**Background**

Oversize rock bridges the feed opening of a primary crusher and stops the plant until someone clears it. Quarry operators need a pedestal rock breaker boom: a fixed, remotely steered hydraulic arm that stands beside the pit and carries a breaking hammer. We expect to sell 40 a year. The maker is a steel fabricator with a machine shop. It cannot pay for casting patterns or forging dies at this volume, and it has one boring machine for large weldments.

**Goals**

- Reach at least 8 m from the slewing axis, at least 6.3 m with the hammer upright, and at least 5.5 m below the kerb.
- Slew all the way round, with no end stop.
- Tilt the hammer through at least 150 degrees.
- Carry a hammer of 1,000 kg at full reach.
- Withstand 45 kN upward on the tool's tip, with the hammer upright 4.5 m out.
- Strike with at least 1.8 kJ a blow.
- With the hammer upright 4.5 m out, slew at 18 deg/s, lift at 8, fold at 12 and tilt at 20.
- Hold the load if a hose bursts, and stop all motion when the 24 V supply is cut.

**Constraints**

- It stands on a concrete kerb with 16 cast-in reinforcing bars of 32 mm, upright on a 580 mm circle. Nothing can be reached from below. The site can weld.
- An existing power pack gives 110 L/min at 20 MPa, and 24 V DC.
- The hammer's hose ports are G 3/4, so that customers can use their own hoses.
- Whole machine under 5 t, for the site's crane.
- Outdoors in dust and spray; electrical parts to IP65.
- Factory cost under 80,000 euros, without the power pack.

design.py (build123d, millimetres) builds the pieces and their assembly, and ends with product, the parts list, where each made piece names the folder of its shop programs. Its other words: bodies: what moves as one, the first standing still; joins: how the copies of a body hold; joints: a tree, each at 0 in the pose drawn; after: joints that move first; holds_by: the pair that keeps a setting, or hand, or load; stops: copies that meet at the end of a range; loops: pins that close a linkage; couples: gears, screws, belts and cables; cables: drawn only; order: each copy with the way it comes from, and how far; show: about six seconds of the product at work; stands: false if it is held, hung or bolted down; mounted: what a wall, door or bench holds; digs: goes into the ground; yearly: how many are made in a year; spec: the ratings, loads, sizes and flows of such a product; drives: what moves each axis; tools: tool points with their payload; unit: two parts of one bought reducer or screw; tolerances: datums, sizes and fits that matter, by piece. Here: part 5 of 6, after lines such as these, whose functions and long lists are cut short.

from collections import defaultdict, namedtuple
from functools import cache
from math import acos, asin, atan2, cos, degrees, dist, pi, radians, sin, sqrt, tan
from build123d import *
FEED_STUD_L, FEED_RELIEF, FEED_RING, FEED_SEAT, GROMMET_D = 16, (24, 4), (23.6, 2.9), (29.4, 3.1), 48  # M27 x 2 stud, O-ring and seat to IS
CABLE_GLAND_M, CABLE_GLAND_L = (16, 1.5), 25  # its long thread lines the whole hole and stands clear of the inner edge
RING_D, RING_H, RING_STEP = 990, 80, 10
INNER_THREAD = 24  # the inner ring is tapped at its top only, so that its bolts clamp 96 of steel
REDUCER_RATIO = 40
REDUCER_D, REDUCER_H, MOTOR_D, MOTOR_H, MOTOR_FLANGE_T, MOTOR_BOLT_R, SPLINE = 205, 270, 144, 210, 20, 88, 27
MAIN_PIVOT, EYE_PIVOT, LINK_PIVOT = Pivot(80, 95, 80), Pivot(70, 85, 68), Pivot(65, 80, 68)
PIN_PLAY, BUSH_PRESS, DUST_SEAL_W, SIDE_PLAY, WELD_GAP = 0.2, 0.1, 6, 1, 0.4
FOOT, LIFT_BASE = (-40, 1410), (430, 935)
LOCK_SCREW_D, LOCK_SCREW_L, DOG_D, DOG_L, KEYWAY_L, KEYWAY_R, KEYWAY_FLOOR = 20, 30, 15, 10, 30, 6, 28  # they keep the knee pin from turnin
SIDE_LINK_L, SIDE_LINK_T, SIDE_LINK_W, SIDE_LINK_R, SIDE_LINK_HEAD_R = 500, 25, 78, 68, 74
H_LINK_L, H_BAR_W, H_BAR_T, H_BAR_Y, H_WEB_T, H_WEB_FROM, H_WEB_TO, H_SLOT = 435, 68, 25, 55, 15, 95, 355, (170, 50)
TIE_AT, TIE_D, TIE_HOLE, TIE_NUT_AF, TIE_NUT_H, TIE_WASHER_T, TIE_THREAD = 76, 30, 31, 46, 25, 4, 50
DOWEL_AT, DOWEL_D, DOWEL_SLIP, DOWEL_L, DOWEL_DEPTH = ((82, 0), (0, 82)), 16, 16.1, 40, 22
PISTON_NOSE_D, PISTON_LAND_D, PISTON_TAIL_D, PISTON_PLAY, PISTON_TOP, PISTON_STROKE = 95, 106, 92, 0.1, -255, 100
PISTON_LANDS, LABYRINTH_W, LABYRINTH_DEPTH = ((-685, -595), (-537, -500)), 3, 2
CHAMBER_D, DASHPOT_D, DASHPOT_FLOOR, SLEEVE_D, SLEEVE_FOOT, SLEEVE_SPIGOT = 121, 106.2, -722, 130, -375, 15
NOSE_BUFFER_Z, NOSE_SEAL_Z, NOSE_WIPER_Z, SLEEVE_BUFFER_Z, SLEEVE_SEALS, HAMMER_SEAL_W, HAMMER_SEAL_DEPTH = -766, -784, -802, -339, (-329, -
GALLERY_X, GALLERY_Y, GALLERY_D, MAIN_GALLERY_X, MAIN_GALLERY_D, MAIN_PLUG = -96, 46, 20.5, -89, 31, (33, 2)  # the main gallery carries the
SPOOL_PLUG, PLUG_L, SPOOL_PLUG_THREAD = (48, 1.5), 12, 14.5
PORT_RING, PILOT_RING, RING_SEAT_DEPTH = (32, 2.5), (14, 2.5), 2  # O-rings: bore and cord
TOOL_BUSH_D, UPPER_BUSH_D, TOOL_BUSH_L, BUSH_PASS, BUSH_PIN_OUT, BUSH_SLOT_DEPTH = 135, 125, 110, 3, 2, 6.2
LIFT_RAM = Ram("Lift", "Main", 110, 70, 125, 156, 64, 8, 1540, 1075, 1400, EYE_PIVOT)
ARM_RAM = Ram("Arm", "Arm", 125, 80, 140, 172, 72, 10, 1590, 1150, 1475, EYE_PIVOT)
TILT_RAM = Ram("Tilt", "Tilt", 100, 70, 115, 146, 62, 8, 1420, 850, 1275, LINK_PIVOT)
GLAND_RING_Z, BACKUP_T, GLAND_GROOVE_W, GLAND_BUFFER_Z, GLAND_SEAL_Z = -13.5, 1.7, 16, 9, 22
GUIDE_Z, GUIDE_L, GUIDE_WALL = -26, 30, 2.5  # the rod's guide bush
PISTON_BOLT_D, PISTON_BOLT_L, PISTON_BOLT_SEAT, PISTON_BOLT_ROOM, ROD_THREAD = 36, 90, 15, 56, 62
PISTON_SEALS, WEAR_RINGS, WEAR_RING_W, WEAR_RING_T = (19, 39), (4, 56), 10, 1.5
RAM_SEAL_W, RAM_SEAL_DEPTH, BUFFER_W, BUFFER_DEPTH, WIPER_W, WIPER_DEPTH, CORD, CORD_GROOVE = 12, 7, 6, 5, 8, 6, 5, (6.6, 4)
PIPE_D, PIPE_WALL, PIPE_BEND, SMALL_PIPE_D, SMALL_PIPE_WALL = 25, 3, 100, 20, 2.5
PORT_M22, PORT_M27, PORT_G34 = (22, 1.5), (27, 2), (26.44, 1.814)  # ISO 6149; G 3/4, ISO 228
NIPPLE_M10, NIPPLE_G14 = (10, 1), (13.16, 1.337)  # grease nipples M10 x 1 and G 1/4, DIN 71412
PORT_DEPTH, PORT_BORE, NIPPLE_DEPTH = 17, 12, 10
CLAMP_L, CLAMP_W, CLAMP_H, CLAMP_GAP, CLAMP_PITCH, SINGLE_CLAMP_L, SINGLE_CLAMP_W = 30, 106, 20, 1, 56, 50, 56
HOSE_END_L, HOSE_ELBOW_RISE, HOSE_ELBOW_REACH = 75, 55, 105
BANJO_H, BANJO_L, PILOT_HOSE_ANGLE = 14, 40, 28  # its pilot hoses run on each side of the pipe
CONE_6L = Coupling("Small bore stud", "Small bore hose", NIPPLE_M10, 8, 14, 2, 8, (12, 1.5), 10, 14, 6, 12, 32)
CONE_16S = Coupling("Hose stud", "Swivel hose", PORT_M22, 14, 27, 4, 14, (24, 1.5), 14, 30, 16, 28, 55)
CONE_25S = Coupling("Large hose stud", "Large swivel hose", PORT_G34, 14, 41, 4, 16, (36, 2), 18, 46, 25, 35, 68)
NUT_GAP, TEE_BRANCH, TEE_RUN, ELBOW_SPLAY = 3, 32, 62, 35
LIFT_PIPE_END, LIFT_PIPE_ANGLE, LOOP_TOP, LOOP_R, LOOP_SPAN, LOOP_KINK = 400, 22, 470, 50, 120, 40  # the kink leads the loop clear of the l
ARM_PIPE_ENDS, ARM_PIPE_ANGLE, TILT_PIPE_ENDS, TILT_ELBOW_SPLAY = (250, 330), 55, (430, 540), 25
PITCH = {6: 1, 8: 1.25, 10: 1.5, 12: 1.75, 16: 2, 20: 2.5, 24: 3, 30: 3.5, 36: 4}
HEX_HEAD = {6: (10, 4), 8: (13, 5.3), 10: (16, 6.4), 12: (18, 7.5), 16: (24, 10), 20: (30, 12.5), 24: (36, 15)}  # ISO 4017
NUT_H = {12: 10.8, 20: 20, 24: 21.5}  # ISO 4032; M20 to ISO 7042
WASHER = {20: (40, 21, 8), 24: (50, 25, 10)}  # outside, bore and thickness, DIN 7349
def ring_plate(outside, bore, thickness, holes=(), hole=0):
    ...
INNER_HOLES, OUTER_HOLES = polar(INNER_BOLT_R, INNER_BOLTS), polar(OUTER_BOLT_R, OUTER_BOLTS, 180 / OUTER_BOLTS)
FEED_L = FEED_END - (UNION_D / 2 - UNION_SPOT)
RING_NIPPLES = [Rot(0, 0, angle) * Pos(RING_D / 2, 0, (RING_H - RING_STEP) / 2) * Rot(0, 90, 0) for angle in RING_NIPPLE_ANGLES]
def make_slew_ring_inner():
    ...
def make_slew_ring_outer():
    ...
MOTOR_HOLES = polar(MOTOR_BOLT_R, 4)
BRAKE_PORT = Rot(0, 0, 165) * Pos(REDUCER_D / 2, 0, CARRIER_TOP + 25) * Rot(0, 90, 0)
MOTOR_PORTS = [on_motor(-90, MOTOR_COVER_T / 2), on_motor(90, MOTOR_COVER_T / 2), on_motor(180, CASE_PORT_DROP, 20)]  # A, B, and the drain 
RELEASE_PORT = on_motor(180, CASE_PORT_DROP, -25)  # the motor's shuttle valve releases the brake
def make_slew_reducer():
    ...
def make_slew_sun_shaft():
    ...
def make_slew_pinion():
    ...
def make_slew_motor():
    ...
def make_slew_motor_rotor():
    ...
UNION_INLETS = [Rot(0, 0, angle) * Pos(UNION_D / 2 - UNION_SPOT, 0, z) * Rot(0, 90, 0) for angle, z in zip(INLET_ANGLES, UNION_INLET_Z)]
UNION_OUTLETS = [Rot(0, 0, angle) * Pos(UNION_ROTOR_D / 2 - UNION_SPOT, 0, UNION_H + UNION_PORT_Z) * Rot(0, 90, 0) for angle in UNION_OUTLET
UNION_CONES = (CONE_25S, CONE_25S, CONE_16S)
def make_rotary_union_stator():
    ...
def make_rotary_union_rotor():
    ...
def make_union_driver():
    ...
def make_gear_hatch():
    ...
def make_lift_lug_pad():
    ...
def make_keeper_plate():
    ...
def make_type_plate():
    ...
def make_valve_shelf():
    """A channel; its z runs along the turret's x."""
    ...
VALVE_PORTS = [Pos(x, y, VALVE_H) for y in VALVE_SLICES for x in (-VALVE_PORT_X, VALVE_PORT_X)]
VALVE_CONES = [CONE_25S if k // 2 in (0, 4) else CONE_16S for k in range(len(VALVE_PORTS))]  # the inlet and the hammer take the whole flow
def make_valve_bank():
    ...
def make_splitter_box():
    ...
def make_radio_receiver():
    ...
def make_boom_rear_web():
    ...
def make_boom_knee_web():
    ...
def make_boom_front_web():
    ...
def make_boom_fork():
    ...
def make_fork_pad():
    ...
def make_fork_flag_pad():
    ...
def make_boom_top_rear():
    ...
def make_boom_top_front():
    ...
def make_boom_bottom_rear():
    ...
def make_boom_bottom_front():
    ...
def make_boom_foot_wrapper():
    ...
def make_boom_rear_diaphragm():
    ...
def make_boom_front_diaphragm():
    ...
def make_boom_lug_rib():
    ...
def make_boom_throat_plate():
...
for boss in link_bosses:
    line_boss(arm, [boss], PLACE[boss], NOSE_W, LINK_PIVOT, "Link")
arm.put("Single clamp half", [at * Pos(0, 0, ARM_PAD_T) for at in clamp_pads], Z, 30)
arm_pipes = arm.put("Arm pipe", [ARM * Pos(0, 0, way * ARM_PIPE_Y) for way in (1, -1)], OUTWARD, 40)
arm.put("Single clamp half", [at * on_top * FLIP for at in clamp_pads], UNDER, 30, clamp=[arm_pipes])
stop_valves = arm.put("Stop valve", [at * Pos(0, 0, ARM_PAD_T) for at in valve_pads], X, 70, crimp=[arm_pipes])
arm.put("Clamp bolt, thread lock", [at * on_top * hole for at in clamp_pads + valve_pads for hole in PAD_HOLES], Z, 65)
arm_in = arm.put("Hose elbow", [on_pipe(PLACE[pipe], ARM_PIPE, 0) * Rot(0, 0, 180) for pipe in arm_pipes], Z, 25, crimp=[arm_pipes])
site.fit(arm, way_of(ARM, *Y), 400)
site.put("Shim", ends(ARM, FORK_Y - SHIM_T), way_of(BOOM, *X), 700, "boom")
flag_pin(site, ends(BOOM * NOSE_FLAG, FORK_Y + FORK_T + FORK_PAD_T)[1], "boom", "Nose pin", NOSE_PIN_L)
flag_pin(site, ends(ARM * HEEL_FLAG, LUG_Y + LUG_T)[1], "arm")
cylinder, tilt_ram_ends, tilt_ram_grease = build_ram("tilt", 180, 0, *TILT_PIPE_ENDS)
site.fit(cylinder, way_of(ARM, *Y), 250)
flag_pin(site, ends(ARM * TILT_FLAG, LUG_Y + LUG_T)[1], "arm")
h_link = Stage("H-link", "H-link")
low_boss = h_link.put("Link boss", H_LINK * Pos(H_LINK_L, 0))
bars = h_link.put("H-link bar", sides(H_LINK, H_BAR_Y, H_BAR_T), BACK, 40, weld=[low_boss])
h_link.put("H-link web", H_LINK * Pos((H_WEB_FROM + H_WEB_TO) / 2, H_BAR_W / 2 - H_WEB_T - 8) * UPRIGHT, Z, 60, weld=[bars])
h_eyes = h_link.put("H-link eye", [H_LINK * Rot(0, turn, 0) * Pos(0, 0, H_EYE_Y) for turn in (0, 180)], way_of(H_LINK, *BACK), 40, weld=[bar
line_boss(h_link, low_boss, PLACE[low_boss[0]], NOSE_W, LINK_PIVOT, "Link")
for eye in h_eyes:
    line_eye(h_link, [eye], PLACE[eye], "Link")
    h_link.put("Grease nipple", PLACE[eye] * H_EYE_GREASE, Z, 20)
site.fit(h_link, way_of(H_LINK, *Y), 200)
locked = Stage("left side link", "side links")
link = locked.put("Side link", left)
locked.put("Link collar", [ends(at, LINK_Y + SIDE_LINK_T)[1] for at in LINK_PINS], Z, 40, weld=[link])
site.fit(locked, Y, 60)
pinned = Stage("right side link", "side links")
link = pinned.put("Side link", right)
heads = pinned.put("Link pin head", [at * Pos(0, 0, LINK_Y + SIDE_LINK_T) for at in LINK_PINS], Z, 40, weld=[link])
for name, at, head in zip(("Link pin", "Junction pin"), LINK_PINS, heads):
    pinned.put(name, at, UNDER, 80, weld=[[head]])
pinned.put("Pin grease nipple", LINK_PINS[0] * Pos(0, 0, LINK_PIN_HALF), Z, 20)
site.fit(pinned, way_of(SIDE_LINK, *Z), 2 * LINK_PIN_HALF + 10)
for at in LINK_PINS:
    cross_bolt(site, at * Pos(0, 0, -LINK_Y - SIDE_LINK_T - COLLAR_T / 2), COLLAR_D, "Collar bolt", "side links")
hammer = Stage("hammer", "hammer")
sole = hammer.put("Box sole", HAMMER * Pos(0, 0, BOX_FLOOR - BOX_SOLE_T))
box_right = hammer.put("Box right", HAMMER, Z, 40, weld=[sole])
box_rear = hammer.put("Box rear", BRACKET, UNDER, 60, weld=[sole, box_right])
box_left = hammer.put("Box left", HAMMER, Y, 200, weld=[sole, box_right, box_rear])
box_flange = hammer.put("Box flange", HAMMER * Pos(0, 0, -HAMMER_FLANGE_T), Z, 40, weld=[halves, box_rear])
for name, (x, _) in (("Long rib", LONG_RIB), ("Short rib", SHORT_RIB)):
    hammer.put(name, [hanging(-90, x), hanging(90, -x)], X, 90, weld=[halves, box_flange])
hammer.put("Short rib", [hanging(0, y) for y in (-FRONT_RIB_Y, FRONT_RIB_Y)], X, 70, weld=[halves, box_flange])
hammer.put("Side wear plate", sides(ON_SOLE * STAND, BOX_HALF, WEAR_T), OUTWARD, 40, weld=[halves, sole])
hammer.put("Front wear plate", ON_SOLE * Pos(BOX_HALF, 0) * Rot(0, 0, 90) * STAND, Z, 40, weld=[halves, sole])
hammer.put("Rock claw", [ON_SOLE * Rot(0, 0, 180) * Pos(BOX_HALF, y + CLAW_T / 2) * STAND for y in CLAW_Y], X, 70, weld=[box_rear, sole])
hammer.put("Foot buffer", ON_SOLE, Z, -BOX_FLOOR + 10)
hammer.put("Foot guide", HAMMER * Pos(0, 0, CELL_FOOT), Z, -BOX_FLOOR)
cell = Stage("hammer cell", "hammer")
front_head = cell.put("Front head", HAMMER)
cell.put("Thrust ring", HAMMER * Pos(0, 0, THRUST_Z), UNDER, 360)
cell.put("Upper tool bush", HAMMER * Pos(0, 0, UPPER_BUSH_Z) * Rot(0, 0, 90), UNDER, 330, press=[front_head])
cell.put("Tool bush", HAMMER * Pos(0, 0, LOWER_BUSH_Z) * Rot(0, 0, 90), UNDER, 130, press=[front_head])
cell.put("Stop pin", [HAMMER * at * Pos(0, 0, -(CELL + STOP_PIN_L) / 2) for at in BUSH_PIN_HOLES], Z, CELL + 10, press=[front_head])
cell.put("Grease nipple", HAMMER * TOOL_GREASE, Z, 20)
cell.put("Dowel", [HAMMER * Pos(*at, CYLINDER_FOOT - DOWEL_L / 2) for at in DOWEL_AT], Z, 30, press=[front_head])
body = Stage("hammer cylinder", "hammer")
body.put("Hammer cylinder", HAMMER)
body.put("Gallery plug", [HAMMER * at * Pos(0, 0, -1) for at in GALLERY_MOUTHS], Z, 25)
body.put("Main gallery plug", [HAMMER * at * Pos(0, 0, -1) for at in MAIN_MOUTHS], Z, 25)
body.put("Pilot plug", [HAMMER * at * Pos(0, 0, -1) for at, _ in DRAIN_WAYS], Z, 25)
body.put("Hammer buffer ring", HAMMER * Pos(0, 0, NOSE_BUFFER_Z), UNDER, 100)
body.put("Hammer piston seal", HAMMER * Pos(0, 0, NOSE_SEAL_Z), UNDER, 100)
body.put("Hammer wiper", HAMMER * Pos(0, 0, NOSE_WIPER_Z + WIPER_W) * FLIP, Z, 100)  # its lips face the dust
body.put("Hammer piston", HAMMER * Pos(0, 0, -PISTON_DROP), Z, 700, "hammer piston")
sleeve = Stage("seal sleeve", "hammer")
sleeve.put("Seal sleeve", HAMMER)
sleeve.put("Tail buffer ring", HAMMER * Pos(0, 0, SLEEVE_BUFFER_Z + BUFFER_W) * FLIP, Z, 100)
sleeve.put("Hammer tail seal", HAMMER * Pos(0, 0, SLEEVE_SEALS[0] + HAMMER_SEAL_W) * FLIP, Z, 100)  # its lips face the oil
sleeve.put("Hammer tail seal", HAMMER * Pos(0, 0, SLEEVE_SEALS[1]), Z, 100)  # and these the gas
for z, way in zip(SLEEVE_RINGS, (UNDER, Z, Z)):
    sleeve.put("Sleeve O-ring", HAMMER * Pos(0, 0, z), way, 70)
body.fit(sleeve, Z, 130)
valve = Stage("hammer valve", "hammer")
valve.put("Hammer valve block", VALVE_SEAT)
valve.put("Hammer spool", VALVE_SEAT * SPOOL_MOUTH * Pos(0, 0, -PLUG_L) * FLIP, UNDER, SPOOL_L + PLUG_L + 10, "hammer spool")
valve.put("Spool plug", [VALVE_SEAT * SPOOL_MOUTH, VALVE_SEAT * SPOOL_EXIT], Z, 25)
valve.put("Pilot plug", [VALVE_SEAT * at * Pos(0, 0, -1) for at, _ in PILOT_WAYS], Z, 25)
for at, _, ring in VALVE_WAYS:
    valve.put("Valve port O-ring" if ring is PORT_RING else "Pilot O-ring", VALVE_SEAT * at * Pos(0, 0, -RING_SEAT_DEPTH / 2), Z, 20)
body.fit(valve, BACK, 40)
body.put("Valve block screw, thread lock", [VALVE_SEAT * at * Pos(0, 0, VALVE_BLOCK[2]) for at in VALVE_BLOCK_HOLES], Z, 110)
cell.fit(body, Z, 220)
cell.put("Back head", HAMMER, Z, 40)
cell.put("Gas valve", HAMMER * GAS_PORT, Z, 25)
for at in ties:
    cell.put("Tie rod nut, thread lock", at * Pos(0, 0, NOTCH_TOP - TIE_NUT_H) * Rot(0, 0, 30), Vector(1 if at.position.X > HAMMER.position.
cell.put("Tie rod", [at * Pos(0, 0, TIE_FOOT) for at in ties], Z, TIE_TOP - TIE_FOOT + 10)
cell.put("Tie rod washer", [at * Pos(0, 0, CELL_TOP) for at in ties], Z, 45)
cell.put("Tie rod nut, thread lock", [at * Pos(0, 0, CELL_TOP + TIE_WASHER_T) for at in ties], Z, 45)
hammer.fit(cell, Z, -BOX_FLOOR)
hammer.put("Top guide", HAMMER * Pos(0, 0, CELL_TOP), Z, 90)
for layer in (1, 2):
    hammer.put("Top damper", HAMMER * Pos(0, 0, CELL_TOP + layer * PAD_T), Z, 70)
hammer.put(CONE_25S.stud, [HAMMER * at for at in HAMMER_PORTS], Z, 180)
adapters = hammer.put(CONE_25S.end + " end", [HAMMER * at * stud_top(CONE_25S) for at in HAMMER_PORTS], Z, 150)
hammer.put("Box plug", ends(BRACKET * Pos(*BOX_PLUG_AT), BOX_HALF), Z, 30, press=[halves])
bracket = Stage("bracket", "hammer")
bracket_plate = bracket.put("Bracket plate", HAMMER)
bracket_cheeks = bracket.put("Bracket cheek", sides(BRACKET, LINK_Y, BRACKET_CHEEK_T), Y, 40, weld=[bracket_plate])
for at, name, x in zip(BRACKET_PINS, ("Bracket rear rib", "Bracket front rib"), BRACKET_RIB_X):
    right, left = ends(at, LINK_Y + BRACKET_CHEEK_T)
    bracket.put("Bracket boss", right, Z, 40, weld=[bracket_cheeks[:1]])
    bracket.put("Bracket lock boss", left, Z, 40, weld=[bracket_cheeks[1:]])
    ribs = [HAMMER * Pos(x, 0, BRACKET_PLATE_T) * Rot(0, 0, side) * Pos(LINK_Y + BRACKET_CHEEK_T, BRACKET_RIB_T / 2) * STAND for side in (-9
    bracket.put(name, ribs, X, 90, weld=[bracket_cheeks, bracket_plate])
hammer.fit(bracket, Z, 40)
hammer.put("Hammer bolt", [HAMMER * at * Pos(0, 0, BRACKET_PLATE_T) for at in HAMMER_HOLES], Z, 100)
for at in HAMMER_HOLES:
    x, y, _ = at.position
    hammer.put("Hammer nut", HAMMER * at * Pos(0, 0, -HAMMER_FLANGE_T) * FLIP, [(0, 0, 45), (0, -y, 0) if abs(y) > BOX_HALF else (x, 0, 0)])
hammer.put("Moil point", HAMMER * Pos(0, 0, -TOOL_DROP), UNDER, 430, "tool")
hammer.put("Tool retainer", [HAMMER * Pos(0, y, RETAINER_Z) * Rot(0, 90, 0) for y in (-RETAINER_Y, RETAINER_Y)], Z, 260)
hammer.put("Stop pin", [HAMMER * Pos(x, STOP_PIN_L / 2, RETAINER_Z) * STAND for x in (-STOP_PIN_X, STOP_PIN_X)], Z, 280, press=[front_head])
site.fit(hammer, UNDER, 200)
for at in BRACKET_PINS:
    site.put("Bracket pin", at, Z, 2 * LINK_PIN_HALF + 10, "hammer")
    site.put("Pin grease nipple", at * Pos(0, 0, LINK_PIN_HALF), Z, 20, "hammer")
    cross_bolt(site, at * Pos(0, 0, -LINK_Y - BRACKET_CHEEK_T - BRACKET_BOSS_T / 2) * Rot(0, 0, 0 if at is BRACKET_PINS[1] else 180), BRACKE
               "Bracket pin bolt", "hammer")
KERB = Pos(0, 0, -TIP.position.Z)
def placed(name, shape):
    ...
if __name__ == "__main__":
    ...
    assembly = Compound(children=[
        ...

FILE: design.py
        *placed("Lift lug pad", make_lift_lug_pad()),  # Lift lug pad
        *placed("Gear hatch", make_gear_hatch()),  # Gear hatch
        *placed("Keeper plate", make_keeper_plate()),  # Keeper plate
        *placed("Type plate", make_type_plate()),  # Type plate
        *placed("Valve shelf", make_valve_shelf()),  # Valve shelf
        *placed("Union driver", make_union_driver()),  # Union driver
        *placed("Boom bottom rear", make_boom_bottom_rear()),  # Boom bottom rear
        *placed("Boom bottom front", make_boom_bottom_front()),  # Boom bottom front
        *placed("Boom top rear", make_boom_top_rear()),  # Boom top rear
        *placed("Boom top front", make_boom_top_front()),  # Boom top front
        *placed("Boom foot wrapper", make_boom_foot_wrapper()),  # Boom foot wrapper
        *placed("Boom rear web", make_boom_rear_web()),  # Boom rear web
        *placed("Boom knee web", make_boom_knee_web()),  # Boom knee web
        *placed("Boom front web", make_boom_front_web()),  # Boom front web
        *placed("Boom fork", make_boom_fork()),  # Boom fork
        *placed("Fork pad", make_fork_pad()),  # Fork pad
        *placed("Fork flag pad", make_fork_flag_pad()),  # Fork flag pad
        *placed("Boom rear diaphragm", make_boom_rear_diaphragm()),  # Boom rear diaphragm
        *placed("Boom front diaphragm", make_boom_front_diaphragm()),  # Boom front diaphragm
        *placed("Boom lug rib", make_boom_lug_rib()),  # Boom lug rib
        *placed("Boom throat plate", make_boom_throat_plate()),  # Boom throat plate
        *placed("Backing angle", make_backing_angle()),  # Backing angle
        *placed("Boom foot boss", make_boom_foot_boss()),  # Boom foot boss
        *placed("Knee tube", make_knee_tube()),  # Knee tube
        *placed("Knee boss", make_knee_boss()),  # Knee boss
        *placed("Web pad", make_web_pad()),  # Web pad
        *placed("Boom lug", make_boom_lug()),  # Boom lug
        *placed("Lifting eye", make_lifting_eye()),  # Lifting eye
        *placed("Pipe post", make_pipe_post()),  # Pipe post
        *placed("End post", make_end_post()),  # End post
        *placed("Grease block", make_grease_block()),  # Grease block
        *placed("Arm bottom", make_arm_bottom()),  # Arm bottom
        *placed("Arm top", make_arm_top()),  # Arm top
        *placed("Arm heel plate", make_arm_heel_plate()),  # Arm heel plate
        *placed("Arm nose wrapper", make_arm_nose_wrapper()),  # Arm nose wrapper
        *placed("Arm web", make_arm_web()),  # Arm web
        *placed("Arm nose doubler", make_arm_nose_doubler()),  # Arm nose doubler
        *placed("Arm diaphragm", make_arm_diaphragm()),  # Arm diaphragm
        *placed("Tilt lug rib", make_tilt_lug_rib()),  # Tilt lug rib
        *placed("Arm root boss", make_arm_root_boss()),  # Arm root boss
        *placed("Link boss", make_link_boss()),  # Link boss
        *placed("Heel lug", make_heel_lug()),  # Heel lug
        *placed("Heel rib", make_heel_rib()),  # Heel rib
        *placed("Arm eye", make_arm_eye()),  # Arm eye
        *placed("Tilt lug", make_tilt_lug()),  # Tilt lug
        *placed("Arm pad", make_arm_pad()),  # Arm pad
        *placed("Side link", make_side_link()),  # Side link
        *placed("H-link bar", make_h_link_bar()),  # H-link bar
        *placed("H-link web", make_h_link_web()),  # H-link web
        *placed("H-link eye", make_h_link_eye()),  # H-link eye
        *placed("Link collar", make_link_collar()),  # Link collar
        *placed("Box right", make_box_right()),  # Box right
        *placed("Box left", make_box_left()),  # Box left
        *placed("Box rear", make_box_rear()),  # Box rear
        *placed("Box flange", make_box_flange()),  # Box flange
        *placed("Box sole", make_box_sole()),  # Box sole
        *placed("Long rib", make_long_rib()),  # Long rib
        *placed("Short rib", make_short_rib()),  # Short rib
        *placed("Side wear plate", make_side_wear_plate()),  # Side wear plate
        *placed("Front wear plate", make_front_wear_plate()),  # Front wear plate
        *placed("Rock claw", make_rock_claw()),  # Rock claw
        *placed("Bracket plate", make_bracket_plate()),  # Bracket plate
        *placed("Bracket cheek", make_bracket_cheek()),  # Bracket cheek
        *placed("Bracket boss", make_bracket_boss()),  # Bracket boss
        *placed("Bracket lock boss", make_bracket_lock_boss()),  # Bracket lock boss
        *placed("Bracket rear rib", make_bracket_rear_rib()),  # Bracket rear rib
        *placed("Bracket front rib", make_bracket_front_rib()),  # Bracket front rib
        *placed("Knee collar", make_knee_collar()),  # Knee collar
        *placed("Boom pipe", make_boom_pipe(BOOM_PIPE)),  # Boom pipe
        *placed("Long boom pipe", make_boom_pipe(LONG_BOOM_PIPE)),  # Long boom pipe
        *placed("Boom middle pipe", make_boom_pipe(MIDDLE_PIPE)),  # Boom middle pipe
        *placed("Long middle pipe", make_boom_pipe(LONG_MIDDLE_PIPE)),  # Long middle pipe
        *placed("Arm pipe", make_arm_pipe()),  # Arm pipe
        *placed("Lift loop pipe", make_lift_loop_pipe()),  # Lift loop pipe
        *placed("Foot pin", make_foot_pin()),  # Foot pin
        *placed("Knee pin", make_knee_pin()),  # Knee pin
        *placed("Nose pin", make_nose_pin()),  # Nose pin
        *placed("Eye pin", make_eye_pin()),  # Eye pin
        *placed("Link pin", make_link_pin()),  # Link pin
        *placed("Junction pin", make_junction_pin()),  # Junction pin
        *placed("Lift pin", make_eye_pin()),  # Lift pin
        *placed("Bracket pin", make_link_pin()),  # Bracket pin
        *placed("Eye pin flag", make_eye_flag()),  # Eye pin flag
        *placed("Lift pin flag", make_eye_flag()),  # Lift pin flag
        *placed("Nose pin flag", make_nose_flag()),  # Nose pin flag
        *placed("Link pin head", make_pin_head()),  # Link pin head
        *placed("Main bush", make_main_bush()),  # Main bush
        *placed("Eye bush", make_eye_bush()),  # Eye bush
        *placed("Link bush", make_link_bush()),  # Link bush
        *placed("Shim", make_shim()),  # Shim
        *placed("Main cap", make_cap(LIFT_RAM)),  # Main cap
        *placed("Main head", make_head(LIFT_RAM)),  # Main head
        *placed("Main rod eye", make_rod_eye(LIFT_RAM)),  # Main rod eye
        *placed("Main gland", make_gland(LIFT_RAM)),  # Main gland
        *placed("Main piston", make_piston(LIFT_RAM)),  # Main piston
        *placed("Main pipe band", make_band("Main pipe band")),  # Main pipe band

        *placed("Arm cap", make_cap(ARM_RAM)),  # Arm cap
        *placed("Arm head", make_head(ARM_RAM)),  # Arm head
        *placed("Arm rod eye", make_rod_eye(ARM_RAM)),  # Arm rod eye
        *placed("Arm gland", make_gland(ARM_RAM)),  # Arm gland
        *placed("Arm piston", make_piston(ARM_RAM)),  # Arm piston
        *placed("Arm pipe band", make_band("Arm pipe band")),  # Arm pipe band
        *placed("Tilt cap", make_cap(TILT_RAM)),  # Tilt cap
        *placed("Tilt head", make_head(TILT_RAM)),  # Tilt head
        *placed("Tilt rod eye", make_rod_eye(TILT_RAM)),  # Tilt rod eye
        *placed("Tilt gland", make_gland(TILT_RAM)),  # Tilt gland
        *placed("Tilt piston", make_piston(TILT_RAM)),  # Tilt piston
        *placed("Tilt pipe band", make_band("Tilt pipe band")),  # Tilt pipe band
        *placed("Lift barrel", make_barrel(LIFT_RAM)),  # Lift barrel
        *placed("Lift rod", make_rod(LIFT_RAM)),  # Lift rod
        *placed("Lift head pipe", make_ram_pipe(head_pipe_l(LIFT_RAM, LIFT_PIPE_END))),  # Lift head pipe
        *placed("Arm barrel", make_barrel(ARM_RAM)),  # Arm barrel
        *placed("Arm rod", make_rod(ARM_RAM)),  # Arm rod
        *placed("Arm head pipe", make_ram_pipe(head_pipe_l(ARM_RAM, ARM_PIPE_ENDS[1]))),  # Arm head pipe
        *placed("Tilt barrel", make_barrel(TILT_RAM)),  # Tilt barrel
        *placed("Tilt rod", make_rod(TILT_RAM)),  # Tilt rod
        *placed("Tilt head pipe", make_ram_pipe(head_pipe_l(TILT_RAM, TILT_PIPE_ENDS[1]))),  # Tilt head pipe
        *placed("Tilt cap pipe band", make_band("Tilt cap pipe band")),  # Tilt cap pipe band
        *placed("Tilt pipe saddle", make_band("Tilt pipe saddle")),  # Tilt pipe saddle
        *placed("Lift twin band", make_band("Lift twin band")),  # Lift twin band
        *placed("Arm cap pipe", make_ram_pipe(cap_pipe_l(ARM_PIPE_ENDS[0]))),  # Arm cap pipe
        *placed("Tilt cap pipe", make_ram_pipe(cap_pipe_l(TILT_PIPE_ENDS[0]))),  # Tilt cap pipe
        *placed("Back head", make_back_head()),  # Back head
        *placed("Hammer cylinder", make_hammer_cylinder()),  # Hammer cylinder
        *placed("Front head", make_front_head()),  # Front head
        *placed("Hammer valve block", make_hammer_valve_block()),  # Hammer valve block
        *placed("Tie rod", make_tie_rod()),  # Tie rod
        *placed("Tool retainer", make_tool_retainer()),  # Tool retainer
        *placed("Moil point", make_tool()),  # Moil point
        *placed("Hammer piston", make_hammer_piston()),  # Hammer piston
        *placed("Hammer spool", make_hammer_spool()),  # Hammer spool
        *placed("Tool bush", make_tool_bush(TOOL_BUSH_D, grease=False)),  # Tool bush
        *placed("Upper tool bush", make_tool_bush(UPPER_BUSH_D, grease=True)),  # Upper tool bush
        *placed("Thrust ring", make_thrust_ring()),  # Thrust ring
        *placed("Seal sleeve", make_seal_sleeve()),  # Seal sleeve
        *placed("Top guide", make_top_guide()),  # Top guide
        *placed("Foot guide", make_foot_guide()),  # Foot guide
        *placed("Top damper", make_top_damper()),  # Top damper
        *placed("Foot buffer", make_foot_buffer()),  # Foot buffer
        *placed("Box plug", make_box_plug()),  # Box plug
        *placed("Slew ring inner", make_slew_ring_inner()),  # Slew ring inner
        *placed("Slew ring outer", make_slew_ring_outer()),  # Slew ring outer
        *placed("Slew reducer", make_slew_reducer()),  # Slew reducer
        *placed("Slew sun shaft", make_slew_sun_shaft()),  # Slew sun shaft
        *placed("Slew pinion", make_slew_pinion()),  # Slew pinion
        *placed("Slew motor", make_slew_motor()),  # Slew motor
        *placed("Slew motor rotor", make_slew_motor_rotor()),  # Slew motor rotor
        *placed("Rotary union stator", make_rotary_union_stator()),  # Rotary union stator
        *placed("Rotary union rotor", make_rotary_union_rotor()),  # Rotary union rotor
        *placed("Valve bank", make_valve_bank()),  # Valve bank
        *placed("Counterbalance valve", make_counterbalance_valve()),  # Counterbalance valve
        *placed("Lift counterbalance valve", make_counterbalance_valve()),  # Lift counterbalance valve
        *placed("Splitter box", make_splitter_box()),  # Splitter box
        *placed("Radio receiver", make_radio_receiver()),  # Radio receiver
        *placed("Main dust seal", make_seal(MAIN_PIVOT.pin - PIN_PLAY, MAIN_PIVOT.seat, DUST_SEAL_W)),  # Main dust seal
        *placed("Eye dust seal", make_seal(EYE_PIVOT.pin - PIN_PLAY, EYE_PIVOT.seat, DUST_SEAL_W)),  # Eye dust seal
        *placed("Link dust seal", make_seal(LINK_PIVOT.pin - PIN_PLAY, LINK_PIVOT.seat, DUST_SEAL_W)),  # Link dust seal
        *placed("Main guide bush", make_guide_bush(LIFT_RAM)),  # Main guide bush
        *placed("Main buffer ring", make_seal(*buffer_ring(LIFT_RAM.rod))),  # Main buffer ring
        *placed("Main rod seal", make_seal(*rod_seal(LIFT_RAM))),  # Main rod seal
        *placed("Main wiper", make_seal(*wiper(LIFT_RAM.rod))),  # Main wiper
        *placed("Main piston seal", make_seal(*piston_seal(LIFT_RAM))),  # Main piston seal
        *placed("Main wear ring", make_wear_ring(LIFT_RAM)),  # Main wear ring
        *placed("Main back-up ring", make_backup_ring(LIFT_RAM)),  # Main back-up ring
        *placed("Main O-ring", make_o_ring(LIFT_RAM.bore - 2 * CORD_GROOVE[1])),  # Main O-ring
        *placed("Arm guide bush", make_guide_bush(ARM_RAM)),  # Arm guide bush
        *placed("Arm buffer ring", make_seal(*buffer_ring(ARM_RAM.rod))),  # Arm buffer ring
        *placed("Arm rod seal", make_seal(*rod_seal(ARM_RAM))),  # Arm rod seal
        *placed("Arm wiper", make_seal(*wiper(ARM_RAM.rod))),  # Arm wiper
        *placed("Arm piston seal", make_seal(*piston_seal(ARM_RAM))),  # Arm piston seal
        *placed("Arm wear ring", make_wear_ring(ARM_RAM)),  # Arm wear ring
        *placed("Arm back-up ring", make_backup_ring(ARM_RAM)),  # Arm back-up ring
        *placed("Arm O-ring", make_o_ring(ARM_RAM.bore - 2 * CORD_GROOVE[1])),  # Arm O-ring
        *placed("Tilt guide bush", make_guide_bush(TILT_RAM)),  # Tilt guide bush
        *placed("Tilt buffer ring", make_seal(*buffer_ring(TILT_RAM.rod))),  # Tilt buffer ring
        *placed("Tilt rod seal", make_seal(*rod_seal(TILT_RAM))),  # Tilt rod seal
        *placed("Tilt wiper", make_seal(*wiper(TILT_RAM.rod))),  # Tilt wiper
        *placed("Tilt piston seal", make_seal(*piston_seal(TILT_RAM))),  # Tilt piston seal
        *placed("Tilt wear ring", make_wear_ring(TILT_RAM)),  # Tilt wear ring
        *placed("Tilt back-up ring", make_backup_ring(TILT_RAM)),  # Tilt back-up ring
        *placed("Tilt O-ring", make_o_ring(TILT_RAM.bore - 2 * CORD_GROOVE[1])),  # Tilt O-ring
        *placed("Hammer piston seal", make_seal(PISTON_NOSE_D - PISTON_PLAY, PISTON_NOSE_D + 2 * HAMMER_SEAL_DEPTH, HAMMER_SEAL_W)),  # Hammer piston seal
        *placed("Hammer tail seal", make_seal(PISTON_TAIL_D - PISTON_PLAY, PISTON_TAIL_D + 2 * HAMMER_SEAL_DEPTH, HAMMER_SEAL_W)),  # Hammer tail seal
        *placed("Hammer buffer ring", make_seal(*buffer_ring(PISTON_NOSE_D))),  # Hammer buffer ring
        *placed("Hammer wiper", make_seal(*wiper(PISTON_NOSE_D))),  # Hammer wiper
        *placed("Tail buffer ring", make_seal(*buffer_ring(PISTON_TAIL_D))),  # Tail buffer ring
        *placed("Valve port O-ring", make_o_ring(*PORT_RING)),  # Valve port O-ring
        *placed("Pilot O-ring", make_o_ring(*PILOT_RING)),  # Pilot O-ring
        *placed("Piston O-ring", make_o_ring(socket_ring(LIFT_RAM))),  # Piston O-ring
        *placed("Arm piston O-ring", make_o_ring(socket_ring(ARM_RAM))),  # Arm piston O-ring
        *placed("Sleeve O-ring", make_o_ring(SLEEVE_D - 2 * CORD_GROOVE[1])),  # Sleeve O-ring
        *placed("Foot bolt, thread lock", make_hex_bolt(24, 110)),  # Foot bolt, thread lock
        *placed("Inner ring bolt, thread lock", make_hex_bolt(20, 120)),  # Inner ring bolt, thread lock
        *placed("Outer ring bolt, thread lock", make_hex_bolt(20, 120)),  # Outer ring bolt, thread lock
        *placed("Slew drive bolt, thread lock", make_hex_bolt(16, 55)),  # Slew drive bolt, thread lock
        *placed("Flag bolt, thread lock", make_hex_bolt(16, 30)),  # Flag bolt, thread lock
        *placed("Hammer bolt", make_hex_bolt(20, 90)),  # Hammer bolt
        *placed("Bolt M12x35, thread lock", make_hex_bolt(12, 35)),  # Bolt M12x35, thread lock
        *placed("Bolt M12x40", make_hex_bolt(12, 40)),  # Bolt M12x40
        *placed("Collar bolt", make_hex_bolt(12, 120)),  # Collar bolt
        *placed("Bracket pin bolt", make_hex_bolt(12, 160)),  # Bracket pin bolt
        *placed("Clamp bolt, thread lock", make_hex_bolt(8, 55)),  # Clamp bolt, thread lock
        *placed("Small clamp bolt, thread lock", make_hex_bolt(6, 45)),  # Small clamp bolt, thread lock
        *placed("Gland screw, thread lock", make_cap_screw(12, 45)),  # Gland screw, thread lock
        *placed("Slew motor screw, thread lock", make_cap_screw(12, 40)),  # Slew motor screw, thread lock
        *placed("Valve block screw, thread lock", make_cap_screw(12, 100)),  # Valve block screw, thread lock
        *placed("Receiver screw, thread lock", make_cap_screw(6, 16)),  # Receiver screw, thread lock
        *placed("Foot nut", make_nut(24, HEX_HEAD[24][0], NUT_H[24])),  # Foot nut
        *placed("Lock nut M12", make_lock_nut(12)),  # Lock nut M12
        *placed("Hammer nut", make_nut(20, HEX_HEAD[20][0], NUT_H[20])),  # Hammer nut
        *placed("Piston bolt, thread lock", make_cap_screw(PISTON_BOLT_D, PISTON_BOLT_L)),  # Piston bolt, thread lock
        *placed("Knee lock screw, thread lock", make_lock_screw()),  # Knee lock screw, thread lock
        *placed("Tie rod nut, thread lock", make_nut(TIE_D, TIE_NUT_AF, TIE_NUT_H)),  # Tie rod nut, thread lock
        *placed("Foot washer", ring_plate(*WASHER[24])),  # Foot washer
        *placed("Ring washer", ring_plate(*WASHER[20])),  # Ring washer
        *placed("Tie rod washer", ring_plate(56, TIE_HOLE, TIE_WASHER_T)),  # Tie rod washer
        *placed("Dowel", make_round(DOWEL_D, DOWEL_L)),  # Dowel
        *placed("Stop pin", make_spring_pin()),  # Stop pin
        *placed("Gallery plug", make_set_plug(PORT_M22[0], PLUG_L)),  # Gallery plug
        *placed("Main gallery plug", make_set_plug(MAIN_PLUG[0], PLUG_L)),  # Main gallery plug
        *placed("Pilot plug", make_set_plug(12, PLUG_L)),  # Pilot plug
        *placed("Spool plug", make_hex_plug(SPOOL_PLUG[0], 55, 14)),  # Spool plug
        *placed("Gas valve", make_gas_valve()),  # Gas valve
        *placed("Grease nipple", make_grease_nipple(NIPPLE_M10[0], 11)),  # Grease nipple
        *placed("Pin grease nipple", make_grease_nipple(NIPPLE_G14[0], 14)),  # Pin grease nipple
        *placed("Cable gland", make_cable_gland()),  # Cable gland
        *placed("Small bore stud", make_hose_stud(CONE_6L)),  # Small bore stud
        *placed("Hose stud", make_hose_stud(CONE_16S)),  # Hose stud
        *placed("Large hose stud", make_hose_stud(CONE_25S)),  # Large hose stud
        *placed("Small bore hose end", make_swivel_end(CONE_6L)),  # Small bore hose end
        *placed("Swivel hose end", make_swivel_end(CONE_16S)),  # Swivel hose end
        *placed("Large swivel hose end", make_swivel_end(CONE_25S)),  # Large swivel hose end
        *placed("Swivel hose elbow", make_swivel_elbow(CONE_16S)),  # Swivel hose elbow
        *placed("Large swivel hose elbow", make_swivel_elbow(CONE_25S)),  # Large swivel hose elbow
        *placed("Swivel tee", make_swivel_tee(CONE_16S)),  # Swivel tee
        *placed("Banjo hose end", make_banjo_hose_end()),  # Banjo hose end
        *placed("Feed O-ring", make_o_ring(*FEED_RING)),  # Feed O-ring
        *placed("Grommet", make_grommet()),  # Grommet
        *placed("Hose end", make_hose_end(PIPE_D)),  # Hose end
        *placed("Small hose end", make_hose_end(SMALL_PIPE_D)),  # Small hose end
        *placed("Hose elbow", make_hose_elbow(PIPE_D)),  # Hose elbow
        *placed("Small hose elbow", make_hose_elbow(SMALL_PIPE_D)),  # Small hose elbow
        *placed("Stop valve", make_stop_valve()),  # Stop valve
        *placed("Twin clamp half", make_twin_clamp_half()),  # Twin clamp half
        *placed("Single clamp half", make_single_clamp_half()),  # Single clamp half
        *placed("Small clamp half", make_small_clamp_half()),  # Small clamp half
    ])


# ============================================================================================ product
S355, S235, C45, CRMO, CASE = "structural steel S355", "mild steel S235", "steel C45", "alloy steel 42CrMo4", "case-hardening steel 16MnCr5"
WEAR, IRON, STAINLESS, STEEL = "wear steel 450 HB", "ductile iron", "stainless steel 304", CRMO
ORANGE, GREY, BLACK, SLATE, OXIDE = "#e5432b paint", "#b0b7c2 paint", "#2b2d33 paint", "#55514f paint", "#84482a paint"
BARE, ZINC, OILED, BLACKENED = "steel", "zinc steel", "blackened steel", "blackened steel"
PUMP_BAR, LIFT_RELIEF_BAR, RELIEF_BAR = 200, 210, 250
VALVE_BANK = ("proportional valve bank, 5 compensated sections, 120 L/min, 250 bar, 24 V 1.2 A solenoids; "
              "A/B in L/min, open-centre spools: boom 90/55, arm 95/55, tilt 65/35, hammer 110; closed-centre spool: slew 45/45")
SLEW_RING = "four-point ball slewing ring bearing 990, balls 35, static moment 420 kN m, internal gear m10 z70, with lip seals"
SLEW_REDUCER = f"planetary reducer {REDUCER_RATIO}:1 with spring brake 180 N m and pinion m10 z13"
SLEW_MOTOR = "hydraulic axial piston motor 63 cm3, 250 bar, with cross-port relief valves set at 140 bar"
ROTARY_UNION = "rotary union, 2 ways 120 L/min and a leak-oil way, with slip ring 24 V 10 A"


def made(material, finish, *names):
    return {name: {"folder": name.lower().replace(" ", "_").replace("-", "_"), "material": material, "finish": finish} for name in names}


def standard(name, finish):
    return {"bought": name, "finish": finish}


def bought(name, finish, material, grams, threads=()):
    return {"bought": name, "finish": finish, "material": material, "grams": grams} | ({"threads": threads} if threads else {})


def thread(male, d, pitch, mouth, depth):
    return {"male": male, "d": d, "pitch": pitch, "from": tuple(mouth.position), "to": tuple((mouth * Pos(0, 0, -depth)).position)}


def ports(mouths, size=PORT_M22):
    return [thread(False, *size, at, 18) for at in mouths]


def fitting(name, grams, size, length):
    return bought(name, ZINC, STEEL, grams, [thread(True, *size, Location(), length)])


def adapter(name, grams, kind):
    return bought(name, ZINC, STEEL, grams, [thread(True, *kind.port, Location(), kind.stud_l), thread(True, *kind.cone, stud_top(kind), kind.cone_l)])


def swivel(name, grams, kind, outlets=()):
    return bought(name, ZINC, STEEL, grams, [thread(False, *kind.cone, Pos(0, 0, NUT_GAP - kind.cone_l) * FLIP, kind.cone_l - NUT_GAP),
                                             *[thread(True, *kind.cone, at, kind.cone_l) for at in outlets]])


def load_holder(bar):
    return bought(f"port-mounted counterbalance valve, banjo M22x1.5 to 20 pipe, 120 L/min, pilot ratio 4:1, set at {bar} bar", BLACK, STEEL, 1600,
                  [thread(True, *PORT_M22, Location(), 14), *[thread(False, *NIPPLE_M10, at, 11) for at in PILOT_PORTS]])


def seal(kind, bore, outside, width):
    return bought(f"{kind} {bore}x{outside}x{width}", "black rubber", "TPU", round((outside ** 2 - bore ** 2) * width * 0.0008))


def o_ring(bore, cord=CORD):
    return {"bought": f"ORING {bore}x{cord}", "material": "rubber NBR"}


def ram_kit(ram):
    """What is bought for the gland and the piston of a cylinder."""
    return {"guide bush": bought(f"plain bearing bush {ram.rod}x{ram.rod + 2 * GUIDE_WALL:g}x{GUIDE_L}, wrapped bronze", "brass", "phosphor bronze", round(2.1 * ram.rod)),
            "buffer ring": seal("buffer seal", *buffer_ring(ram.rod)),
            "rod seal": seal("rod lip seal", *rod_seal(ram)),
            "wiper": seal("rod wiper", *wiper(ram.rod)),
            "piston seal": seal("piston lip seal", *piston_seal(ram)),
            "wear ring": bought(f"bronze-filled guide strip 9.7x{WEAR_RING_T}, cut for a {ram.bore} bore", "#6b5a3c plastic", "PTFE", round(0.14 * ram.bore)) | {"flexible": True},
            "back-up ring": bought(f"cut back-up ring {ram.bore - 2 * CORD_GROOVE[1]}x{ram.bore}x{BACKUP_T}", "white plastic", "PTFE", round(0.045 * ram.bore)) | {"flexible": True},
            "O-ring": o_ring(ram.bore - 2 * CORD_GROOVE[1])}


# Hexagon bolts and socket screws are of grade 10.9, the foot nuts of class 10, and O-rings of 90 Shore A.
PIECES = {
    **made(S355, OXIDE, "Foundation stub", "Stub rib", "Anchor ring"),
    **made(S355, SLATE, "Riser foot", "Riser shell", "Riser gusset"),
    **made(S355, GREY, "Riser flange", "Pedestal foot", "Pedestal drum", "Pedestal seat", "Union bridge", "Turret plate", "Turret cheek right", "Turret cheek left",
           "Cheek doubler", "Cheek rib", "Turret front", "Lift lug", "Lift lug pad", "Keeper plate", "Valve shelf", "Union driver", "Gear hatch"),
    **made(S355, ZINC, "Feed pipe"),
    **made(S355, ORANGE, "Boom bottom rear", "Boom bottom front", "Boom top rear", "Boom top front", "Boom foot wrapper", "Boom rear web", "Boom knee web",
           "Boom front web", "Boom fork", "Fork pad", "Fork flag pad", "Boom rear diaphragm", "Boom front diaphragm", "Boom throat plate", "Backing angle",
           "Boom foot boss", "Knee tube", "Knee boss", "Boom lug", "Lifting eye", "Pipe post", "End post", "Grease block", "Arm bottom", "Arm top", "Arm heel plate",
           "Arm nose wrapper", "Arm web", "Arm nose doubler", "Arm diaphragm", "Arm root boss", "Link boss", "Heel lug", "Tilt lug", "Arm pad", "Side link",
           "H-link bar", "H-link web", "H-link eye", "Link collar", "Box right", "Box left", "Box rear", "Box flange", "Box sole", "Long rib", "Short rib",
           "Eye pin flag", "Nose pin flag", "Link pin head", "Web pad", "Heel rib", "Arm eye", "Boom lug rib", "Tilt lug rib"),
    **made(WEAR, ORANGE, "Side wear plate", "Front wear plate", "Rock claw"),
    **made(S355, BLACK, "Bracket plate", "Bracket cheek", "Bracket boss", "Bracket lock boss", "Bracket rear rib", "Bracket front rib", "Knee collar", "Main cap",
           "Main head", "Main rod eye", "Main pipe band", "Tilt cap", "Tilt head", "Tilt rod eye", "Tilt pipe band", "Lift barrel", "Arm barrel", "Tilt barrel",
           "Tilt cap pipe band", "Arm cap", "Arm head", "Arm rod eye", "Arm pipe band", "Lift twin band", "Tilt pipe saddle"),
    **made(S235, BLACK, "Boom pipe", "Boom middle pipe", "Arm pipe", "Lift loop pipe", "Lift head pipe", "Arm head pipe", "Tilt head pipe", "Arm cap pipe",
           "Tilt cap pipe", "Long boom pipe", "Long middle pipe"),
    **made(CRMO, GREY, "Foot pin"),
    **made(CRMO, BARE, "Knee pin"),
    **made(CRMO, ORANGE, "Nose pin", "Eye pin", "Link pin", "Junction pin"),
    **made(CRMO, OILED, "Bracket pin", "Back head", "Front head", "Tie rod", "Tool retainer", "Moil point"),
    **made(CASE, OILED, "Hammer cylinder", "Hammer valve block"),
    **made(CASE, BARE, "Main bush", "Eye bush", "Link bush", "Hammer piston", "Hammer spool", "Seal sleeve", "Tool bush", "Upper tool bush", "Thrust ring"),
    **made(S235, ZINC, "Shim"),
    **made(STAINLESS, "stainless steel", "Type plate"),
    **made(IRON, BLACK, "Main gland", "Arm gland", "Tilt gland"),
    **made(IRON, BARE, "Main piston", "Arm piston", "Tilt piston"),
    **made(C45, "chrome", "Lift rod", "Arm rod", "Tilt rod"),
    **made("acetal (POM)", "white plastic", "Top guide", "Foot guide"),
    **made("rubber NBR", "black rubber", "Top damper", "Foot buffer"),
    "Lift pin": {"folder": "eye_pin", "material": CRMO, "finish": GREY},
    "Lift pin flag": {"folder": "eye_pin_flag", "material": S355, "finish": GREY},
    "Box plug": bought("rubber blanking plug 56", "#e2452c plastic", "rubber EPDM", 70),
    "Slew ring inner": bought(SLEW_RING, GREY, STEEL, 88000, [thread(False, 20, PITCH[20], Pos(0, 0, RING_H) * at, INNER_THREAD) for at in INNER_HOLES]),
    "Slew ring outer": bought(SLEW_RING, GREY, STEEL, 104000, [thread(False, *NIPPLE_M10, at, 12) for at in RING_NIPPLES]),
    "Slew reducer": bought(SLEW_REDUCER, BLACK, "cast iron", 48000, [thread(False, 12, PITCH[12], Pos(0, 0, REDUCER_H) * at, 25) for at in MOTOR_HOLES] + [thread(False, *NIPPLE_M10, BRAKE_PORT, 12)]),
    "Slew sun shaft": bought(SLEW_REDUCER, BARE, CASE, 4000),
    "Slew pinion": bought(SLEW_REDUCER, BARE, CASE, 28000),
    "Slew motor": bought(SLEW_MOTOR, BLACK, "cast iron", 20000, ports(MOTOR_PORTS) + [thread(False, *NIPPLE_M10, RELEASE_PORT, 12)]),
    "Slew motor rotor": bought(SLEW_MOTOR, BARE, STEEL, 10500),
    "Rotary union stator": bought(ROTARY_UNION, BLACK, STEEL, 17000, ports(UNION_INLETS, PORT_M27)),
    "Rotary union rotor": bought(ROTARY_UNION, BLACK, STEEL, 19000, [thread(False, *kind.port, at, 18) for at, kind in zip(UNION_OUTLETS, UNION_CONES)]),
    "Valve bank": bought(VALVE_BANK, BLACK, "cast iron", 42000, [thread(False, *kind.port, at, 18) for at, kind in zip(VALVE_PORTS, VALVE_CONES)]),
    "Counterbalance valve": load_holder(RELIEF_BAR),
    "Lift counterbalance valve": load_holder(LIFT_RELIEF_BAR),
    "Splitter box": bought("splitter box, 10 sockets M12, 24 V 12 A, IP67", "#e8c21c plastic", "PA6-GF30", 600),
    "Radio receiver": bought("radio remote receiver with valve drivers and stop relay, 24 V, IP67", "#f0681e plastic", "PA6-GF30", 1800),
    "Main dust seal": seal("pin dust seal", MAIN_PIVOT.pin, MAIN_PIVOT.seat, DUST_SEAL_W),
    "Eye dust seal": seal("pin dust seal", EYE_PIVOT.pin, EYE_PIVOT.seat, DUST_SEAL_W),
    "Link dust seal": seal("pin dust seal", LINK_PIVOT.pin, LINK_PIVOT.seat, DUST_SEAL_W),
    **{f"{ram.size} {name}": entry for ram in (LIFT_RAM, ARM_RAM, TILT_RAM) for name, entry in ram_kit(ram).items()},
    "Hammer buffer ring": seal("buffer seal", *buffer_ring(PISTON_NOSE_D)),
    "Hammer wiper": seal("rod wiper", *wiper(PISTON_NOSE_D)),
    "Tail buffer ring": seal("buffer seal", *buffer_ring(PISTON_TAIL_D)),
    "Hammer piston seal": seal("rod lip seal", PISTON_NOSE_D, PISTON_NOSE_D + 2 * HAMMER_SEAL_DEPTH, HAMMER_SEAL_W),
    "Hammer tail seal": seal("rod lip seal", PISTON_TAIL_D, PISTON_TAIL_D + 2 * HAMMER_SEAL_DEPTH, HAMMER_SEAL_W),
    "Valve port O-ring": o_ring(*PORT_RING),
    "Pilot O-ring": o_ring(*PILOT_RING),
    "Piston O-ring": o_ring(socket_ring(LIFT_RAM)),
    "Arm piston O-ring": o_ring(socket_ring(ARM_RAM)),
    "Sleeve O-ring": o_ring(SLEEVE_D - 2 * CORD_GROOVE[1]),
    "Foot bolt, thread lock": standard("ISO4017 M24x110", BLACKENED),
    "Inner ring bolt, thread lock": standard("ISO4017 M20x120", GREY),
    "Outer ring bolt, thread lock": standard("ISO4017 M20x120", GREY),
    "Slew drive bolt, thread lock": standard("ISO4017 M16x55", ZINC),
    "Flag bolt, thread lock": standard("ISO4017 M16x30", BLACKENED),
    "Hammer bolt": standard("ISO4017 M20x90", ORANGE),
    "Bolt M12x35, thread lock": standard("ISO4017 M12x35", ZINC),
    "Bolt M12x40": standard("ISO4017 M12x40", ZINC),
    "Collar bolt": standard("ISO4017 M12x120", ZINC),
    "Bracket pin bolt": standard("ISO4017 M12x160", BLACKENED),
    "Clamp bolt, thread lock": standard("ISO4017 M8x55", ZINC),
    "Small clamp bolt, thread lock": standard("ISO4017 M6x45", BLACKENED),
    "Gland screw, thread lock": standard("ISO4762 M12x45", BLACKENED),
    "Slew motor screw, thread lock": standard("ISO4762 M12x40", BLACKENED),
    "Valve block screw, thread lock": standard("ISO4762 M12x100", BLACKENED),
    "Receiver screw, thread lock": standard("ISO4762 M6x16", BLACKENED),
    "Foot nut": standard("ISO4032 M24", BLACKENED),
    "Lock nut M12": standard("ISO7040 M12", ZINC),
    "Hammer nut": bought("all-metal lock nut M20 class 10, ISO 7042", OILED, STEEL, 70, [thread(False, 20, PITCH[20], FLIP, NUT_H[20])]),
    "Piston bolt, thread lock": bought("socket cap screw M36x90 grade 10.9, ISO 4762", BLACKENED, STEEL, 1200,
                                       [thread(True, PISTON_BOLT_D, PITCH[PISTON_BOLT_D], Location(), PISTON_BOLT_L)]),
    "Knee lock screw, thread lock": bought("dog point set screw M20x30, ISO 4028", BLACKENED, STEEL, 50,
                                           [thread(True, LOCK_SCREW_D, PITCH[LOCK_SCREW_D], Location(), LOCK_SCREW_L - DOG_L)]),
    "Tie rod nut, thread lock": bought("hex nut M30 class 10", BLACKENED, STEEL, 220, [thread(False, TIE_D, PITCH[TIE_D], FLIP, TIE_NUT_H)]),
    "Foot washer": bought("hardened washer 25x50x10, 300 HV, DIN 7349", BLACKENED, STEEL, 115),
    "Ring washer": bought("hardened washer 21x40x8, 300 HV, DIN 7349", GREY, STEEL, 57),
    "Tie rod washer": bought("hardened washer M30", BLACKENED, STEEL, 50),
    "Dowel": standard("ISO2338 16x40", BARE),
    "Stop pin": bought("slotted spring pin 16x200, ISO 8752", BLACKENED, "spring steel", 185),
    "Gallery plug": fitting("socket pipe plug M22x1.5, thread sealant", 30, PORT_M22, PLUG_L),
    "Main gallery plug": fitting("socket pipe plug M33x2, thread sealant", 70, MAIN_PLUG, PLUG_L),
    "Pilot plug": fitting("socket pipe plug M12, thread sealant", 9, (12, PITCH[12]), PLUG_L),
    "Spool plug": fitting("screw plug M48x1.5 with seal", 450, SPOOL_PLUG, 12),
    "Gas valve": fitting("angled nitrogen charging valve M22x1.5", 230, PORT_M22, 12),
    "Grease nipple": fitting("grease nipple M10x1, DIN 71412", 8, NIPPLE_M10, 6),
    "Pin grease nipple": fitting("grease nipple G1/4, DIN 71412", 13, NIPPLE_G14, 6),
    "Cable gland": bought("cable gland M16x1.5 with a 25 long thread, for 5 to 10 cable, IP68", "black plastic", "PA6", 10,
                          [thread(True, *CABLE_GLAND_M, Location(), CABLE_GLAND_L)]),
    "Small bore stud": adapter("straight stud adapter M10x1 to 6L, ISO 8434-1", 15, CONE_6L),
    "Hose stud": adapter("straight stud adapter M22x1.5 to 16S, ISO 8434-1", 105, CONE_16S),
    "Large hose stud": adapter("straight stud adapter G3/4 to 25S, ISO 8434-1", 255, CONE_25S),
    "Small bore hose end": swivel("swivel-nut hose end 6L for 4 bore, ISO 12151-2", 25, CONE_6L),
    "Swivel hose end": swivel("swivel-nut hose end 16S, ISO 12151-2", 200, CONE_16S),
    "Large swivel hose end": swivel("swivel-nut hose end 25S, ISO 12151-2", 440, CONE_25S),
    "Swivel hose elbow": swivel("90 degree swivel-nut hose end 16S, ISO 12151-2", 290, CONE_16S),
    "Large swivel hose elbow": swivel("90 degree swivel-nut hose end 25S, ISO 12151-2", 560, CONE_25S),
    "Swivel tee": swivel("swivel-nut run tee 16S, ISO 8434-1", 260, CONE_16S, TEE_OUTLETS),
    "Banjo hose end": bought("banjo hose end M10x1 for 4 bore, with hollow screw", BLACKENED, STEEL, 50, [thread(True, *NIPPLE_M10, Location(), CONE_6L.stud_l)]),
    "Feed O-ring": o_ring(*FEED_RING),
    "Grommet": bought("rubber grommet 40 for a 48 hole", "black rubber", "rubber NBR", 18),
    "Hose end": bought("hose end with cutting ring for 25 pipe", ZINC, STEEL, 520),
    "Small hose end": bought("hose end with cutting ring for 20 pipe", ZINC, STEEL, 380),
    "Hose elbow": bought("90 degree hose end with cutting ring for 25 pipe", ZINC, STEEL, 620),
    "Small hose elbow": bought("90 degree hose end with cutting ring for 20 pipe", ZINC, STEEL, 460),
    "Stop valve": bought("high pressure stop valve DN20 with hose end", ZINC, STEEL, 1500),
    "Twin clamp half": bought("twin pipe clamp half 25, 56 between pipes", "aluminium", "aluminium 6061-T6", 130),
    "Single clamp half": bought("pipe clamp half 25, DIN 3015-1", "aluminium", "aluminium 6061-T6", 110),
    "Small clamp half": bought("pipe clamp half 20, DIN 3015-1", "black plastic", "PA6", 15),
}
for name in ("Lift rod", "Arm rod", "Tilt rod"):
    PIECES[name]["threads"] = [thread(False, PISTON_BOLT_D, PITCH[PISTON_BOLT_D], FLIP, ROD_THREAD)]
PIECES["Tie rod"]["threads"] = [thread(True, TIE_D, PITCH[TIE_D], end, TIE_THREAD) for end in (FLIP, Pos(0, 0, TIE_TOP - TIE_FOOT))]
PIECES["Feed pipe"]["threads"] = [thread(True, *PORT_M27, Pos(0, 0, -FEED_STUD_L) * FLIP, FEED_STUD_L - FEED_RELIEF[1]),
                                  thread(False, *PORT_G34, Pos(0, 0, FEED_L), PORT_DEPTH)]

# ---- joints; every angle counts from the pose
PITCH_AXIS = (0, -1, 0)
on_site = lambda place: tuple((KERB * place).position)
world = lambda at, y=0: on_site(TURRET * Pos(*at, y))
heading = lambda a, b: degrees(atan2(b[1] - a[1], b[0] - a[0]))
stroke_of = lambda name: [RAMS[name][0].closed + travel - dist(*RAMS[name][1:3]) for travel in (0, RAMS[name][0].stroke)]


def spread(pivot, a, b, length):
    """The angle at the pivot between a and b when these lie length apart."""
    ra, rb = dist(pivot, a), dist(pivot, b)
    return degrees(acos((ra ** 2 + rb ** 2 - length ** 2) / (2 * ra * rb)))


def swing(pivot, name):
    ram, base, tip, _ = RAMS[name]
    return [spread(pivot, base, tip, length) - spread(pivot, base, tip, dist(base, tip)) for length in (ram.closed, ram.closed + ram.stroke)]


def tilt_at(length):
    junction = apex(P_TILT_RAM, length, P_LINK, SIDE_LINK_L)
    return heading(P_WRIST, apex(junction, H_LINK_L, P_WRIST, dist(P_WRIST, P_BRACKET))) - heading(P_WRIST, P_BRACKET)


def inside(*limits):
    return [int(10 * limit) / 10 for limit in sorted(limits)]


def hinge(name, on, moves, at, y=0, span=None):
    return {"name": name, "type": "hinge", "on": on, "moves": moves, "at": world(at, y), "axis": PITCH_AXIS} | ({"range": span} if span else {})

def ram_joints(name, on):
    _, base, tip, y = RAMS[name]
    along = tuple(way_of(TURRET * aimed(base, tip), *X))
    return [hinge(name + " cylinder swing", on, name + " barrel", base, y),
            {"name": name + " cylinder", "type": "slide", "on": name + " barrel", "moves": name + " rod", "at": world(base, y), "axis": along, "range": stroke_of(name)}]


def ram_piece(name, piece):
    return next(copy for copy in BODIES[name + " barrel"] + BODIES[name + " rod"] if copy.rpartition("-")[0].endswith(piece))


def ram_stops(name):
    return [{"joint": name + " cylinder", "at": at, "between": [ram_piece(name, "piston"), ram_piece(name, end)]} for at, end in zip(stroke_of(name), ("cap", "gland"))]


def ram_drive(joint, name, count, pivot, relief, speed, linkage=1):
    """Cylinders turn the joint through its loop: rated at the pump's pressure, peak at their port reliefs'."""
    ram, base, tip, _ = RAMS[name]
    lever = abs((aimed(base, tip).inverse() * Pos(*pivot)).position.Y) * linkage
    torque = lambda bar: round(count * bar * pi * ram.bore ** 2 / 4 * lever / 10000, -3)  # pushing, in this pose; it changes with the lever and is less in pulling
    return {"joint": joint, "by": [ram_piece(name, "barrel"), ram_piece(name, "piston")], "rated": torque(PUMP_BAR), "peak": torque(relief), "speed": speed,
            "brake": True}  # the counterbalance valves on its ports, not a brake


FOUR_BAR = abs((aimed(P_JUNCTION, P_BRACKET).inverse() * Pos(*P_WRIST)).position.Y / (aimed(P_JUNCTION, P_BRACKET).inverse() * Pos(*P_LINK)).position.Y)
BOOM_RANGE, ARM_RANGE = inside(*swing(FOOT, "right lift")), inside(*[-angle for angle in swing(P_NOSE, "arm")])
TILT_RANGE = inside(tilt_at(TILT_RAM.closed), tilt_at(TILT_RAM.closed + TILT_RAM.stroke))
BLOW_TOP, BLOW_TURN = PISTON_DROP + SLEEVE_FOOT - PISTON_LANDS[1][1], PISTON_DROP + PISTON_STROKE

# ---- hoses and cables
BODY_OF = {copy: body for body, copies in BODIES.items() for copy in copies}
MOUTHS = {"Hose end": Pos(0, 0, HOSE_END_L), "Small hose end": Pos(0, 0, HOSE_END_L), "Hose elbow": ELBOW_MOUTH, "Small hose elbow": ELBOW_MOUTH,
          "Stop valve": Pos(STOP_VALVE_MOUTH, 0, CLAMP_H + CLAMP_GAP / 2) * Rot(0, 90, 0), "Cable gland": Pos(0, 0, 25),
          "Banjo hose end": Pos(BANJO_L, 0, BANJO_H / 2) * Rot(0, 90, 0)}
for kind in (CONE_6L, CONE_16S, CONE_25S):
    MOUTHS |= {kind.end + " end": Pos(0, 0, kind.reach), kind.end + " elbow": ELBOW_MOUTH}


def run(d, start, vias, end, finish="black rubber"):
    """A hose from one fitting to another; an end is a copy's name or (body, place), a via is (body, point)."""
    (body_a, a), (body_b, b) = [(BODY_OF[e], PLACE[e] * MOUTHS[e.rpartition("-")[0]]) if isinstance(e, str) else e for e in (start, end)]
    points = [a.position, *[Vector(at) for _, at in vias], b.position]
    ways = [way_of(a, *Z), *[((c - p).normalized() + (p - o).normalized()).normalized() for o, p, c in zip(points, points[1:], points[2:])], way_of(b, *UNDER)]
    return {"d": d, "finish": finish, "through": [[body, on_site(Pos(at)), tuple(way)] for body, at,
                                                  way in zip([body_a, *[body for body, _ in vias], body_b], points, ways)]}


def via(body, frame, *points):
    return [(body, (frame * Pos(*at)).position) for at in points]


side_of = lambda copy: -PLACE[copy].position.Y
CABLES = []
